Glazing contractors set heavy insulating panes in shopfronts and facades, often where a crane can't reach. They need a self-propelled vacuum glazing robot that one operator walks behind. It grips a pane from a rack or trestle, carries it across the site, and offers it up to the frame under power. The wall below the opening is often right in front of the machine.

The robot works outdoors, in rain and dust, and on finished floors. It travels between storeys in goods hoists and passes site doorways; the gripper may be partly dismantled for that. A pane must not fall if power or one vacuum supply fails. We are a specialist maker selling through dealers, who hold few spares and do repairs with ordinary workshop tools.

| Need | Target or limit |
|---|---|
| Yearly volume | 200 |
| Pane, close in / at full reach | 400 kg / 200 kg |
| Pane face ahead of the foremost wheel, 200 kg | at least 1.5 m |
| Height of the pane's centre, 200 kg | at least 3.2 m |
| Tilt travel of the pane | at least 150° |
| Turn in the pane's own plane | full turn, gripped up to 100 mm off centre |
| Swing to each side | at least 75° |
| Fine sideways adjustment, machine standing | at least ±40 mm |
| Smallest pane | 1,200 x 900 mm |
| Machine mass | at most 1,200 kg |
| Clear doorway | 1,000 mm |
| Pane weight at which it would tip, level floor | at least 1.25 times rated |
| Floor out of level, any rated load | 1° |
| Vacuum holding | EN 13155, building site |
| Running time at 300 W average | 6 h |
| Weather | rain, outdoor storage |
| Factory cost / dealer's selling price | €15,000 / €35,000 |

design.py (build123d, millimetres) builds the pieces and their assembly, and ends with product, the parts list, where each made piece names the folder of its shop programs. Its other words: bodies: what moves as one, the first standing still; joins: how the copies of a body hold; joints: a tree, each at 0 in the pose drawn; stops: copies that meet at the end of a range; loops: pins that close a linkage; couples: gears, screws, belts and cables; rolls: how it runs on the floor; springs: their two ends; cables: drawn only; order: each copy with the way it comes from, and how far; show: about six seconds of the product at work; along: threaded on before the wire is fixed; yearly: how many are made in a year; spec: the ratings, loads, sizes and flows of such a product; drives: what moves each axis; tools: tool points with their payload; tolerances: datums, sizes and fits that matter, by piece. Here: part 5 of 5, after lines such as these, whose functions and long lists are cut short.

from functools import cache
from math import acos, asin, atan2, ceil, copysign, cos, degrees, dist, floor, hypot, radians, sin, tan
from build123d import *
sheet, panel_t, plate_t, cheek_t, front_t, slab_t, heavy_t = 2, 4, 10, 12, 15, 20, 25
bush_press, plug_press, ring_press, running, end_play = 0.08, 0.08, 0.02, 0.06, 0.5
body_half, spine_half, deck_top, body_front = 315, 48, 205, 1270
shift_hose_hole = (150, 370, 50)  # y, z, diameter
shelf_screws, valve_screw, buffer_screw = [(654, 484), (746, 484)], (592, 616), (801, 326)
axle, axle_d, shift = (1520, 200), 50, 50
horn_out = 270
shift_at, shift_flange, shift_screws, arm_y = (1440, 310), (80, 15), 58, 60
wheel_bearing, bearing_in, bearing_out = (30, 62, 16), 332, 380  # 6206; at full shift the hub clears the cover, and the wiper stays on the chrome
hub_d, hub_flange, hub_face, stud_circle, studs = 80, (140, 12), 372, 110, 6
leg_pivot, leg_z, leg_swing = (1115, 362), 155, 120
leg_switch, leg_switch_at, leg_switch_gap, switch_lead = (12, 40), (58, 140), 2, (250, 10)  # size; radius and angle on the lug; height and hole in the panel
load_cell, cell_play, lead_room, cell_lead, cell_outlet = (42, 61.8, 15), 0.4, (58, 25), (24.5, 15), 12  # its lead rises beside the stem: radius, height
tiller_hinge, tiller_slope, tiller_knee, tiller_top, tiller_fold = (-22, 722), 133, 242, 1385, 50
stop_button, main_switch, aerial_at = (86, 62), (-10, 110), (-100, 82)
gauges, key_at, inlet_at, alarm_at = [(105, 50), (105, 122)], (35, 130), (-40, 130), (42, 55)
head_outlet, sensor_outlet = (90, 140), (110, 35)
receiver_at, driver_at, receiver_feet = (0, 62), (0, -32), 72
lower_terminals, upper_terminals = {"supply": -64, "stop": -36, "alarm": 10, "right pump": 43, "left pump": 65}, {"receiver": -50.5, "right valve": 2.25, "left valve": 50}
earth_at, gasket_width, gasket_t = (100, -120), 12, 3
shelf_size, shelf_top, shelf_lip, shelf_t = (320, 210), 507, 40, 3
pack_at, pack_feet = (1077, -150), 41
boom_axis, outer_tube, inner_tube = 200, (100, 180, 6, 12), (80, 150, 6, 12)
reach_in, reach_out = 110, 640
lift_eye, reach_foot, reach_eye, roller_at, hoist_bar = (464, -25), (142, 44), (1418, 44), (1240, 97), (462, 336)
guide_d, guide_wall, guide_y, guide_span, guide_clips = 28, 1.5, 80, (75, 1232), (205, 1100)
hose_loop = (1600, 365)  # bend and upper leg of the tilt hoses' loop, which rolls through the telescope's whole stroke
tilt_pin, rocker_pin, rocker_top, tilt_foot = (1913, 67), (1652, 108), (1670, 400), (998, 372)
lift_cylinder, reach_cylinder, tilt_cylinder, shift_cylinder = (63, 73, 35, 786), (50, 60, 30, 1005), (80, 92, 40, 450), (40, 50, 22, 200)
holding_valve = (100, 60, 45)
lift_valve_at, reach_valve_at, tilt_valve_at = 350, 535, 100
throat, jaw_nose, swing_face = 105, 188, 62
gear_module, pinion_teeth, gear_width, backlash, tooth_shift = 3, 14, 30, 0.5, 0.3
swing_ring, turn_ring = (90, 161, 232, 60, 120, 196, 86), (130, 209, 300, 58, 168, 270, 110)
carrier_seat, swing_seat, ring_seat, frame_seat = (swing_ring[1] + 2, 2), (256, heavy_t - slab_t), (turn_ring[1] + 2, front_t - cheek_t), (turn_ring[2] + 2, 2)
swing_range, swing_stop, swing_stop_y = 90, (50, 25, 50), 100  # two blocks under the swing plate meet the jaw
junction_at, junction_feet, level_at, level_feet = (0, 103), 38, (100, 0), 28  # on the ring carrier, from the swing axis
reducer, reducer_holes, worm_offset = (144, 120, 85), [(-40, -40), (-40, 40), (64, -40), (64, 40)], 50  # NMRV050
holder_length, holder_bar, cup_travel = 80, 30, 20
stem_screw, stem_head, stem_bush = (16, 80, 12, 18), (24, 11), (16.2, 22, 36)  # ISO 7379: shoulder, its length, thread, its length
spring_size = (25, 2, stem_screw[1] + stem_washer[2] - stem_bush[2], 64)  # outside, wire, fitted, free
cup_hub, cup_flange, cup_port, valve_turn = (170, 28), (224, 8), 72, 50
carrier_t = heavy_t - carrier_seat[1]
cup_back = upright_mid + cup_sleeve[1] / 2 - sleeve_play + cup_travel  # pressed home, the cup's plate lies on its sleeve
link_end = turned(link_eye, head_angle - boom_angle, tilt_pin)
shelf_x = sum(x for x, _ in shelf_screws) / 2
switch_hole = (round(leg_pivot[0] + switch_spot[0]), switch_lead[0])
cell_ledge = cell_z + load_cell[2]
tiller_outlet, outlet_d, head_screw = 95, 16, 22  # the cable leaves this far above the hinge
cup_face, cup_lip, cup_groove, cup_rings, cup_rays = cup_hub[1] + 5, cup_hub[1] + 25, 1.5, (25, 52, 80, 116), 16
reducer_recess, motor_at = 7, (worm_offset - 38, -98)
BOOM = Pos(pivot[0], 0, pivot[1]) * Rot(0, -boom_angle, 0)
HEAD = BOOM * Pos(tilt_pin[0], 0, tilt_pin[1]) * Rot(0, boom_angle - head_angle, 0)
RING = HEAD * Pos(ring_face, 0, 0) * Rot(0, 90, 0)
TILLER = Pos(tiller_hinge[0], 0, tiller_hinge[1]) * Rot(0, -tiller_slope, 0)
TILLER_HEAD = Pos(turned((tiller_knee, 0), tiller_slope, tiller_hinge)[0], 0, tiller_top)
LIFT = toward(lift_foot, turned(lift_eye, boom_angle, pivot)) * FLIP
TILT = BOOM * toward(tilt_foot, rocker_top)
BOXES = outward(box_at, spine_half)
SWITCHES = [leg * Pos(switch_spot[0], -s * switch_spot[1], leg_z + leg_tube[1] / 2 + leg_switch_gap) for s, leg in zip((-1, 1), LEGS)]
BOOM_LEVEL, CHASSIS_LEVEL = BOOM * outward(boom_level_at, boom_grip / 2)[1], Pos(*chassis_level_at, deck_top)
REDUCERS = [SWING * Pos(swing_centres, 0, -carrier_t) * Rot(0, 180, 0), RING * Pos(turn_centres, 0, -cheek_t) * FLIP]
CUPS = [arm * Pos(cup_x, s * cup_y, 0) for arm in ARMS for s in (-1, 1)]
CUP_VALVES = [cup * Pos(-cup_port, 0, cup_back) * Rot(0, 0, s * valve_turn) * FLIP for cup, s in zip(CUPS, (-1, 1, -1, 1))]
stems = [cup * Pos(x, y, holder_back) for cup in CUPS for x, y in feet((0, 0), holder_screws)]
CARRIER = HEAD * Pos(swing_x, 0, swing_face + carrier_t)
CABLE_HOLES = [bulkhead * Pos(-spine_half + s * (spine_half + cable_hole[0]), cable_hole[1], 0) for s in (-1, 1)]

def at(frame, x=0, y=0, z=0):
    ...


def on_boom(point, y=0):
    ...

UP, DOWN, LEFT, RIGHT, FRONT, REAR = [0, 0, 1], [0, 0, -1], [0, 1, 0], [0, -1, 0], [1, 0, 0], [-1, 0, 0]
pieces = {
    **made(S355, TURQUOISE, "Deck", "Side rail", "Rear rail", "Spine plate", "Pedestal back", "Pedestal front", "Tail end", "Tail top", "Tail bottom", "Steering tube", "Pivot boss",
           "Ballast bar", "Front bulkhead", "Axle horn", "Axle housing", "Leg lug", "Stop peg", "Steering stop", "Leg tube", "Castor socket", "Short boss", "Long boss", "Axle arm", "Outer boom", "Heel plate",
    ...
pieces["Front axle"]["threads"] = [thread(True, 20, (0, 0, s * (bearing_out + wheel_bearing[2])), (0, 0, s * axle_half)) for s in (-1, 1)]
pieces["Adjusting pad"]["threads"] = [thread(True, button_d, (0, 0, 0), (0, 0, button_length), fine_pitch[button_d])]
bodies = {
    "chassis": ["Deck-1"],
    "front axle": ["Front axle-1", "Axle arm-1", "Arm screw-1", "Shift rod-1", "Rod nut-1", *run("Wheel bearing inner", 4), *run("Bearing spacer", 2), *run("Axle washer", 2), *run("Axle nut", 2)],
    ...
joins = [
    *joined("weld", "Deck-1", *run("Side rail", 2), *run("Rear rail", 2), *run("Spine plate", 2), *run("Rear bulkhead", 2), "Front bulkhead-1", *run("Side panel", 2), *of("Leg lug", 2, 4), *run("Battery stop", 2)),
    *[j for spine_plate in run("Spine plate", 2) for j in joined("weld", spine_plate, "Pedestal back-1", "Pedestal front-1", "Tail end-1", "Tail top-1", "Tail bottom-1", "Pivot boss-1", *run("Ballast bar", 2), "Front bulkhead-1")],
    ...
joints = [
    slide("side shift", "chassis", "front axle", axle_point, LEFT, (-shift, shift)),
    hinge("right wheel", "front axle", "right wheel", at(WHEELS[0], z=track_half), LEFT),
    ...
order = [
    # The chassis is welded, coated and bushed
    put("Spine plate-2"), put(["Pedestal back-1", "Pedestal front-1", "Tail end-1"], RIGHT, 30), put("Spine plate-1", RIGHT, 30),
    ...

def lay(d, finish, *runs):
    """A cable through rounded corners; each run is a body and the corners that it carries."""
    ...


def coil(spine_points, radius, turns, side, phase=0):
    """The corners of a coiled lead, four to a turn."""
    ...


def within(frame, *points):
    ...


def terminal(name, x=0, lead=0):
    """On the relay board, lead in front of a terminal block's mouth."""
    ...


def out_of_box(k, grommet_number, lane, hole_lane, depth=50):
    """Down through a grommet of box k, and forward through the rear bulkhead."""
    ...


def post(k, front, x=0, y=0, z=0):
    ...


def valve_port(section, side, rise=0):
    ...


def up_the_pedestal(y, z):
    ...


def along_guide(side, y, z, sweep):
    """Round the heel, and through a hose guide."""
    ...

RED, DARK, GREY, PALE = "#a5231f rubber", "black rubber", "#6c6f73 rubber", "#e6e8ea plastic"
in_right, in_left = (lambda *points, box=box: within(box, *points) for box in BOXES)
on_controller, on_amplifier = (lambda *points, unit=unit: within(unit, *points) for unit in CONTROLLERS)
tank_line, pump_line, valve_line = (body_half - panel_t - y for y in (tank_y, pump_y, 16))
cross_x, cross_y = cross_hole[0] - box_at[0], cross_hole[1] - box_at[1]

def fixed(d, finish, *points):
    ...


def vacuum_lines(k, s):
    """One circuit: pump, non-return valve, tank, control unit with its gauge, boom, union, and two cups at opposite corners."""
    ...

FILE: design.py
def hydraulic_lines(k, s):
    """One of the two hoses to the valve block, and to each cylinder."""
    shift_port, shift_lane = slab_t - horn_out + (45, shift_cylinder[3] - 30)[k], shift_hose_hole[0] + 10 * s
    to_boom = lambda section, y, z: [valve_port(section, s), valve_port(section, s, 130 + z / 3), (865, 49, 520 + z), (590, 49, 520 + z), (480, y, 560 + z), (270, y, 670 + z)]
    return [
        fixed(12, DARK, (pack_at[0] + 14 * s, pack_at[1] + 35, deck_top + 160), (pack_at[0] + 14 * s, pack_at[1] + 35, 410), (1122, -20, 410 + 8 * s), (1122, 150 + 18 * s, 410), (1122, 150 + 18 * s, 325), (1095, 150 + 18 * s, deck_top + 80)),
        fixed(10, DARK, valve_port(3, s), valve_port(3, s, 110), (1220, shift_lane, shift_hose_hole[1]), (1345 + 20 * s, shift_lane, shift_hose_hole[1]), (1345 + 20 * s, shift_port, 340), (shift_at[0] - 11, shift_port, 340)),
        fixed(10, DARK, valve_port(2, s), valve_port(2, s, 170), (900, 18 * s, 590), *within(LIFT, (lift_valve_at, -18 * s, 150), (lift_valve_at, -18 * s, lift_cylinder[1] / 2 + 2 + holding_valve[2]))),
        lay(10, DARK, ("chassis", *to_boom(1, 11 * k - 28, 11 * k), (145, 11 * k - 28, 1180), (80, 11 * k - 28, 1345)),
            ("outer boom", *within(BOOM, (10, 11 * k - 28, 92), (170, -41, 92 + 6 * s), (340, -41, reach_foot[1] + 12 * s), (reach_foot[0] + reach_valve_at - holding_valve[0] / 2, -41, reach_foot[1] + 12 * s)))),
        lay(10, DARK, ("chassis", *to_boom(0, 8 + 11 * k, 22 + 11 * k), *up_the_pedestal(6 + 11 * k, -6)), ("outer boom", *along_guide(1, 5.5 * s, -4, 225)),
            ("inner boom", *[at(BOOM, hose_loop[0], guide_y + 5.5 * s, leg) for leg in (boom_axis - 4, hose_loop[1])]),
            ("tilt barrel", *within(TILT, (tilt_valve_at + 60 - 20 * s, guide_y + 5.5 * s, 0), (tilt_valve_at - 20 * s, guide_y + 5.5 * s, 62), (tilt_valve_at - 20 * s, 30, 62))))]


def head_cables():
    """One cable along the boom to the junction on the head, and from there to both motors and both sensors."""
    x, y = junction_at
    reach = coil(within(BOOM, (1360, 135, 190), (1425, 135, 160), (1490, 135, 125)), 40, 5, LEFT, 90)
    swing = coil(within(HEAD, (140, 112, 35), (140, 112, -130)), 18, 7, LEFT)
    return [
        lay(12, DARK, ("chassis", *in_left((63, driver_at[1], 24), (101, driver_at[1], 24), (head_outlet[0], 40, head_outlet[1]), (head_outlet[0], 270, head_outlet[1])), (30, 115, 1235)),
            ("outer boom", *along_guide(1, 0, 6.2, 205), *reach[:4]), ("inner boom", *reach[4:], *within(BOOM, (1600, 82, 120), (1700, 82, 330), (1890, 82, 120))),
            ("head bracket", *within(HEAD, (70, 86, 85), (200, y - 8, swing_face + carrier_t + 16)), at(CARRIER, x - 30, y - 8, 16))),
        lay(6, DARK, ("head bracket", *within(CARRIER, (x, y, 32), (x, y, 110), (-30, motor_at[1], 125)), at(REDUCERS[0], motor_at[0] + 38, motor_at[1], 125))),
        lay(6, DARK, ("head bracket", at(CARRIER, x - 30, y + 10, 16), at(HEAD, 150, y + 20, swing_face + carrier_t + 16), *swing),
            ("swing unit", *within(REDUCERS[1], (*motor_at, reducer[2] + 190), (*motor_at, reducer[2] + 148)))),
        lay(4, GREY, ("head bracket", *within(CARRIER, (x, y - 20, 16), (0, 7.5, 16)))),
        lay(4, GREY, ("head bracket", *within(CARRIER, (x + 30, y, 14), (level_at[0], y - 10, 14), (level_at[0], 20, 14))))]


def drive_lead(d, finish, x, y, lane, port):
    """From the drive unit up through the stem to the traction controller."""
    return lay(d, finish, ("steering", (2.6 * x - 10, -123, 217), (2.6 * x - 10, -123, 269 - y), (x, y, 269 - y), (x, y, 345), (x, y, 610), (x, y, 690 - 1.2 * x), (85, y - 25, 690 - 1.2 * x)),
               ("chassis", (190, y - 100, 712 - 1.2 * x), at(CABLE_HOLES[0], *lane, -70), at(CABLE_HOLES[0], *lane, port[1]), *on_controller((port[0], -93, port[1]), (port[0], -47.5, port[1]))))


def across_pedestal(x, y, right, left):
    """From the right box to the left one, between two depths."""
    return [*in_right((cross_x + x, cross_y + y, right)), *in_left((-cross_x - x, cross_y + y, left))]


# Supply: two 12 V 100 Ah batteries in series, 24 V, through a 200 A fuse on the plus post and the isolator in the right box.
#   Motion rail, behind the contactor: traction controller (200 A peak) and power pack (100 A), 150 A fuse, 25 mm2;
#   motor driver, 30 A fuse, 6 mm2; valve amplifier, 15 A fuse, 2.5 mm2.
#   Relay board, ahead of the contactor, 4 mm2: a 5 A fuse for each vacuum circuit, and a third for the controls.
# Stop loop: stop button, key switch, the receiver's start relay, the contactor's coil. Opening any of them cuts every drive, and
#   only the handset's start button closes the contactor again. The vacuum stays on.
# Drive motor: traction controller, 2 x 16 mm2 through the stem, and a 6 mm cable for brake and encoder. Tiller head: its input, 8 mm cable.
#   A throttle that is let go sets the brake; the charger bars travel while it is plugged in. Two outputs of the valve amplifier, in a 5 mm cable, give travel enable
#   and full speed: without the first the brake stays set, without the second it creeps at 0.3 m/s. Full speed needs 4000 N on the rear wheel and the boom at 30 degrees or less.
# Valve coils and the pack's start relay: valve amplifier. It takes the handset's commands over the bus, and passes those of the head to the motor driver.
#   Its inputs: load cell and two leg switches, 4 mm cables; chassis, boom and head inclinometers and swing sensor on the bus. A dead one counts as the unsafe state.
#   Tipping forward: the rear wheel's load is the cell's reading plus 465 N for the steering unit that hangs under it; the cell is zeroed with that wheel in the air.
#   Under drive or brake, friction in the bushes adds a third of the true load at most. Below 900 N (1.35 against tipping at full reach) travel and every move are barred
#   but drawing the boom in, raising it from level and undoing the last move.
#   Slopes: only the rear wheel brakes, so that limit is 800 N for each degree of the chassis' pitch where this is more, which it holds at a friction of 0.34.
#   Tipping sideways: with a leg folded the boom stops at 45 degrees, and above 15 the swing stops at 10, which leave about 5 degrees or more at any rated load and side shift;
#   with both legs out and their castors down about 9.5 are left at the worst. At more than 2 degrees of roll the boom does not rise past 15, and travel stops if it is higher.
#   Swing: sensor and inclinometer stop it 2 degrees before its blocks, and keep swing and tilt to sin(swing) x sin(head's slope) < 0.42, which is 820 N m.
# Head motors: motor driver; 4 x 2.5 mm2 and the bus in one 12 mm cable, plugged at the head. The driver's current limit is their torque limit.
# Vacuum: each circuit has its own fuse, pump relay and release relay. The pump runs from -75 to -80 kPa. A valve stays as it was set when power fails,
#   and lets go only while release and consent are pressed together.
#   The alarm, armed by the key, is held silent in two states only: both circuits' cups are below -60 kPa, or the receiver's last command was release and both valves'
#   contacts confirm it. So it sounds from its own cell on a leak, a blown fuse, a broken lead or a valve that has missed its pulse; lifting and extension are then barred.
#   Four cups hold an upright 400 kg pane twice over at -60 kPa and a friction of 0.5, one circuit once; on a building site EN 13155 asks for a sling above 200 kg.
# Charger: to the batteries through a 25 A fuse on the plus post. The mains earth has a stud of its own in the left box.
cables = [
    fixed(10, DARK, post(0, True, 9), post(0, True, 65), post(1, True, 65), post(1, True, 9)),  # battery link
    fixed(10, RED, *in_right((-96, -12, 115), (-32, -12, 115)), *out_of_box(0, 0, (8, 10), (20, -12), 75), (505, -60, 520), post(1, False, -55, z=86), post(1, False, -55, z=35)),  # isolator to the battery's fuse
    fixed(10, RED, *in_right((-128, -30, 115), (-112, -95, 115), (-112, -95, 81))),  # isolator to contactor
    fixed(10, DARK, *in_right((-59, -85, 58), (-28, -85, 60)), *out_of_box(0, 0, (10, -10), (6, -22))[1:], *on_controller((-50, -109, 45), (-50, -47.5, 45))),  # contactor to controller
    fixed(10, RED, *on_controller((-73, 25, 40), (-130, 25, 40)), (880, -235, 468), (967, -150, 468), (967, -150, deck_top + 178)),  # on to the pack's start relay
    fixed(10, DARK, post(0, False, -9), post(0, False, -50), *on_controller((-135, -25, 40), (-73, -25, 40))),  # battery minus to controller
    fixed(10, DARK, post(0, False, 9), post(0, False, 45), (680, -112, 450), (915, -125, 450), (915, -125, deck_top + 151)),  # battery minus to pack
    fixed(5, RED, terminal("supply", -2.5), terminal("supply", -2.5, 22), *in_right((-66, -58, 100), (-104, -58, 100), (-104, -30, 100))),  # board plus
    fixed(5, DARK, terminal("supply", 2.5), terminal("supply", 2.5, 16), at(BOXES[0], -48, -80, 50), *out_of_box(0, 0, (-10, 0), (22, 4), 100), (515, -90, 475), post(0, False, z=41), post(0, False, z=11)),  # board minus
    fixed(6, RED, *in_right((-59, -100, 30)), *across_pedestal(0, -8, 30, 58), *in_left((35, -122, 24), (35, -72, 24))),  # contactor to motor driver
    fixed(6, DARK, *in_left((-50, -72, 24), (-50, -100, 24)), *out_of_box(1, 0, (-10, -8), (22, 6), 95), (505, 60, 535), (520, -80, 490), post(0, False, y=50), post(0, False, y=9)),  # motor driver minus
    fixed(4, RED, *in_right((-59, -112, 42), (20, -112, 42)), *across_pedestal(9, 0, 42, 66), *out_of_box(1, 0, (10, -8), (6, -22), 25), *on_amplifier((-25, 75, 22), (-25, 40, 22))),  # contactor to amplifier
    fixed(4, DARK, *on_amplifier((-73, 25, 20), (-110, 25, 20)), (515, 70, 520), (530, -70, 505), post(0, False, 6, 40, 6), post(0, False, 6, 7, 6)),  # amplifier minus
    fixed(5, GREY, terminal("stop", -5), terminal("stop", -5, 20), *in_right((-41, -56, 50), (-41, 116, 50), (stop_button[0] - 10, 116, 62))),  # stop button
    fixed(5, GREY, terminal("stop", 5), terminal("stop", 5, 40), *in_right((-59, -76, 17))),  # contactor coil
    fixed(8, GREY, terminal("receiver"), terminal("receiver", 0, 30), *in_right((-48, 106, 72)), *across_pedestal(0, 8, 72, 82), *in_left((-105, -20, 82), (-105, 45, 30), (-63, 45, 30))),  # receiver
    fixed(5, GREY, terminal("alarm"), terminal("alarm", 0, 24), *in_right((10, -70, 50)), *across_pedestal(-9, 0, 50, 70), *in_left((112, -30, 70), (112, *alarm_at), (132, *alarm_at))),  # alarm
    fixed(4, DARK, *in_left((aerial_at[0], 138, aerial_at[1]), (aerial_at[0], 110, aerial_at[1]), (aerial_at[0], 85, 30), (-63, 85, 30))),  # aerial
    fixed(4, GREY, *in_left((132, *key_at), (45, *key_at), (45, key_at[0], 56))),  # key switch
    fixed(3, GREY, *in_left((132, key_at[0] + 3, key_at[1]), (122, key_at[0] + 3, key_at[1]), (122, alarm_at[0], alarm_at[1] + 3), (132, alarm_at[0], alarm_at[1] + 3))),  # key to alarm
    fixed(5, GREY, *in_left((20, receiver_at[1] - 40, 24), (20, driver_at[1] + 40, 24))),  # bus to the motor driver

    fixed(6, GREY, *in_left((-40, 50, 56), (-40, 50, 100), (-40, -90, 100)), *out_of_box(1, 0, (0, 8), (16, -8), 30), *on_amplifier((0, 87, 30), (0, 40, 30))),  # bus to the amplifier
    fixed(10, GREY, *on_amplifier((-73, 0, 28), (-135, 0, 28)), (valve_port(0, 0)[0], 222, 460), (valve_port(0, 0)[0], 222, deck_top + 123)),  # valve coils
    fixed(5, GREY, (1024, 80, deck_top + 123), (1024, 80, 395), (1024, -150, 385), (989, -150, 375)),  # pack's start relay
    fixed(4, GREY, (cell_lead[0], 0, cell_ledge - 1), (cell_lead[0], 0, cell_ledge + cell_lead[1]), (130, 0, cell_ledge + cell_lead[1]), (215, 25, 420), (300, 25, 420), (475, 25, 512), (505, 110, 545),
          *on_amplifier((40, 0, 85), (40, 0, 40))),  # load cell
    fixed(5, GREY, *on_amplifier((55, 40, 20), (55, 80, 20)), (490, 80, 690), (490, -80, 690), *on_controller((62, -85, 45), (62, -47.5, 45))),  # travel enable and full speed
    fixed(4, GREY, *within(CHASSIS_LEVEL, (0, 0, 20), (0, 0, 60), (-20, 30, 305)), (520, 110, 520), *on_amplifier((10, 0, 85), (10, 0, 40))),  # chassis inclinometer
    lay(8, DARK, ("chassis", *in_left((63, 70, sensor_outlet[1]), (sensor_outlet[0], 70, sensor_outlet[1]), (sensor_outlet[0], 225, sensor_outlet[1])), (45, 85, 1300)),
        ("outer boom", *within(BOOM_LEVEL, (0, -75, 18), (0, -18, 12)))),  # boom inclinometer
    *[fixed(4, GREY, at(switch, z=leg_switch[1]), at(switch, z=switch_lead[0] - switch.position.Z), (switch_hole[0], s * (body_half - 22), switch_lead[0]), (1100, s * (body_half - 14), switch_lead[0]),
            (510, s * (body_half - 14), switch_lead[0]), (515, s * (body_half - 14), 570 - 15 * s), *[(515, 110, 590)] * (s < 0), *on_amplifier((-50, -20 * s, 80), (-50, -20 * s, 40)))
      for s, switch in zip((-1, 1), SWITCHES)],  # leg switches
    fixed(7, DARK, *in_left((132, *inlet_at), (40, *inlet_at)), *out_of_box(1, 1, (0, -8), (0, -20), 85), (520, 180, 490), (600, 255, 445), (1195, 255, 445), (1195, 255, 260), (1195, 220, 260)),  # mains lead with earth
    fixed(3, "#b5c22e rubber", *in_left((132, inlet_at[0] - 3, inlet_at[1] - 5), (earth_at[0], earth_at[1] + 15, 65), (*earth_at, 40), (*earth_at, 12))),  # inlet's earth to its stud
    fixed(5, RED, (1170, 100, deck_top + 90), (1170, 100, 455), post(1, False, -25, -40, 21), post(1, False, -25, -14, 21)),  # charger plus, to its fuse
    fixed(5, DARK, (1215, 100, deck_top + 90), (1215, 100, 440), (935, -125, 440), (935, -125, deck_top + 151)),  # charger minus
    fixed(4, GREY, (1192, 108, deck_top + 90), (1192, 108, 470), (930, -80, 500), (540, -80, 545), *on_controller((45, -105, 30), (45, -47.5, 30))),  # charger's inhibit
    *[fixed(6, GREY, terminal(f"{hand} pump"), terminal(f"{hand} pump", 0, 30), *out_of_box(0, 1, (5 + 5 * s, -8 + 4 * s), (17 * s - 5, 12 + 6 * s), 110),
            (580, s * pump_line, shelf_top + 48), (shelf_x - 58, s * pump_line, shelf_top + 48)) for hand, s in (("right", -1), ("left", 1))],
    *[fixed(7.5, GREY, terminal(f"{hand} valve"), terminal(f"{hand} valve", 0, 22), at(BOXES[0], upper_terminals[f"{hand} valve"], 98, 60), *out_of_box(0, 1, (6 * s - 4, 10), (6 * s - 6, 20), 110),
            (valve_screw[0], s * valve_line, 705), (valve_screw[0], s * valve_line, valve_screw[1] + 58)) for hand, s in (("right", -1), ("left", 1))],
    drive_lead(9, RED, -4.6, -3, (-8, -24), (-32, 45)), drive_lead(9, DARK, 4.6, -3, (-11, -12), (-18, 45)), drive_lead(6, GREY, 0, 6.5, (-2, -4), (0, 30)),
    lay(8, DARK, ("tiller", at(TILLER_HEAD, 10), *within(TILLER, (tiller_knee, 0, -8), (145, 0, 11), (tiller_outlet, 0, 11), (tiller_outlet, 0, -85))),
        ("chassis", (85, -70, 785), (200, -135, 735), at(CABLE_HOLES[0], -24, -8, -70), at(CABLE_HOLES[0], -24, -8, 30), *on_controller((15, -79, 30), (15, -47.5, 30)))),  # tiller head
    *head_cables(),
    *[line for k, s in enumerate((-1, 1)) for line in vacuum_lines(k, s) + hydraulic_lines(k, s)],
]

product = {
    "name": "Self-propelled vacuum glazing robot, 400 kg, four suction cups",
    "yearly": 200,
    "pieces": pieces,
    "bodies": bodies,
    "joins": joins,
    "joints": joints,
    "loops": [{"between": ["lift rod", "outer boom"], "at": on_boom(lift_eye), "axis": LEFT},
              {"between": ["link", "head bracket"], "at": on_boom(link_end), "axis": LEFT},
              {"between": ["tilt rod", "rocker"], "at": on_boom(rocker_top), "axis": LEFT}],
    "couples": [{"follows": "swing pinion", "drive": "swing", "ratio": -swing_ring[6] / pinion_teeth, "between": ["Pinion-1", "Swing gear-1"]},
                {"follows": "rotation pinion", "drive": "rotation", "ratio": -turn_ring[6] / pinion_teeth, "between": ["Pinion-2", "Rotation gear-1"]},
                {"follows": "boom roller", "drive": "telescope", "between": ["Boom roller-1", "Inner boom-1"], "friction": True}],
    "stops": [*[{"joint": "steering", "at": a, "between": ["Steering flange-1", "Steering stop-1"]} for a in (-90, 90)],
              *[{"joint": f"{hand} stabiliser", "at": a, "between": [f"Leg tube-{k}", f"Stop peg-{2 * k - (a == 0)}"]} for k, hand in ((1, "right"), (2, "left")) for a in (0, leg_swing)],
              *[{"joint": "swing", "at": a, "between": [f"Swing stop-{k}", "Head jaw-1"]} for k, a in ((1, -swing_range), (2, swing_range))],
              *[{"joint": f"cup {k}", "at": a, "between": pieces_that_meet} for k in range(1, 5)
                for a, pieces_that_meet in ((0, [f"Shoulder screw-{2 * k}", f"Cup holder-{2 * k}"]), (cup_travel, [f"Cup plate-{k}", f"Cup sleeve-{k}"]))],
              *[{"joint": "tiller", "at": a, "between": ["Tiller pin-1", "Tiller ear-1"]} for a in (0, tiller_fold)],
              *[{"joint": "side shift", "at": a, "between": ["Shift rod-1", "Shift barrel-1"]} for a in (-shift, shift)],
              *[{"joint": "telescope", "at": a, "between": ["Telescope rod-1", "Telescope barrel-1"]} for a in (-reach_in, reach_out)]],
    "springs": [{"copy": f"Cup spring-{k + 1}", "from": ["cup frame", at(stem, z=stem_bush[2])], "to": [f"cup {k // 2 + 1}", at(stem, z=stem_bush[2] + spring_size[2])]} for k, stem in enumerate(stems)],
    "rolls": {"along": FRONT, "wheels": [["right wheel", "Tyre-1"], ["left wheel", "Tyre-2"], ["travel", "Drive wheel-1"]], "driven_by": "travel"},
    # Cylinders are rated at 16 MPa with their lever in the drawn pose. The lever changes: lift gives 16 kN m at its top,
    # and tilt 2.3 kN m at its lower end, where the load asks less still (12.3 and 14 MPa at worst)
    # Travel is interlocked against slopes on which the braked rear wheel would slide, and swing against poses that ask more than its rating.
    "drives": [{"joint": "travel", "by": ["Drive motor-1", "Drive wheel-1"], "rated": 100, "peak": 300, "speed": 600, "brake": True},
               {"joint": "side shift", "by": ["Shift barrel-1", "Shift rod-1"], "rated": 14000, "peak": 17500, "speed": 15, "brake": True},
               {"joint": "lift", "by": ["Lift barrel-1", "Lift rod-1"], "rated": 21000, "peak": 26000, "speed": 4, "brake": True},
               {"joint": "telescope", "by": ["Telescope barrel-1", "Telescope rod-1"], "rated": 20000, "peak": 25000, "speed": 40, "brake": True},
               {"joint": "tilt", "by": ["Tilt barrel-1", "Tilt rod-1"], "rated": 8000, "peak": 10000, "speed": 7, "brake": True},
               {"joint": "swing", "by": ["Swing reducer-1", "Swing hollow shaft-1"], "rated": 820, "peak": 2000, "speed": 3.9, "brake": True},
               {"joint": "rotation", "by": ["Rotation reducer-1", "Rotation hollow shaft-1"], "rated": 600, "peak": 1450, "speed": 6.1, "brake": True}],
    "tools": [{"on": "Frame plate-1", "at": at(RING, z=cup_back + cup_lip), "payload_kg": 400}],
    "tolerances": {"Wheel hub": {"general": "ISO 2768-mK", "datums": [[stud_circle / 2 + 10, 0, hub_face], [hub_d / 2, 0, hub_face + 10]],
                                 "features": [{"at": [(wheel_bearing[1] - ring_press) / 2, 0, z + wheel_bearing[2] / 2], "size": [-0.01, 0.01], "ra": 0.8} for z in (bearing_in, bearing_out)]},
                   **{name: {"datums": [seat], "features": [{"at": seat, "place": 0.05, "ra": 3.2}]} for name, seat in (
                       ("Ring carrier", [0, carrier_seat[0] / 2 - 5, 0]), ("Swing plate", [0, swing_ring[2] / 2 - 5, 0]),
                       ("Ring plate", [0, ring_seat[0] / 2 - 5, 0]), ("Frame plate", [0, frame_seat[0] / 2 - 5, frame_seat[1]]))}},
    "cables": cables,
    "order": order,
    "show": [{"move": {"lift": -24, "tilt": 20, "rotation": 90}, "seconds": 1.3},
             {"move": {"travel": 200, "side shift": 40}, "seconds": 0.9},
             {"move": {"swing": 60, "tiller": 15, "steering": 20}, "seconds": 0.9},
             {"move": {"swing": 0, "steering": 0, "side shift": 0}, "seconds": 0.8},
             {"move": {"lift": 15, "telescope": 620, "tilt": 62}, "seconds": 1.6},
             {"move": {"lift": 0, "telescope": 0, "tilt": 0, "rotation": 0, "tiller": 0}, "seconds": 1.3}],
    "spec": {"grams": 1193000, "volts": 24, "watts": 300, "run_hours": 6, "use": "outdoor",
             "flows": [{"of": "air", "bar": -0.7, "in": at(CUPS[0], -cup_port, 0, cup_back + cup_face - 2), "out": at(CUP_VALVES[0], -36, 0, 21), "bore": 6}]},
}
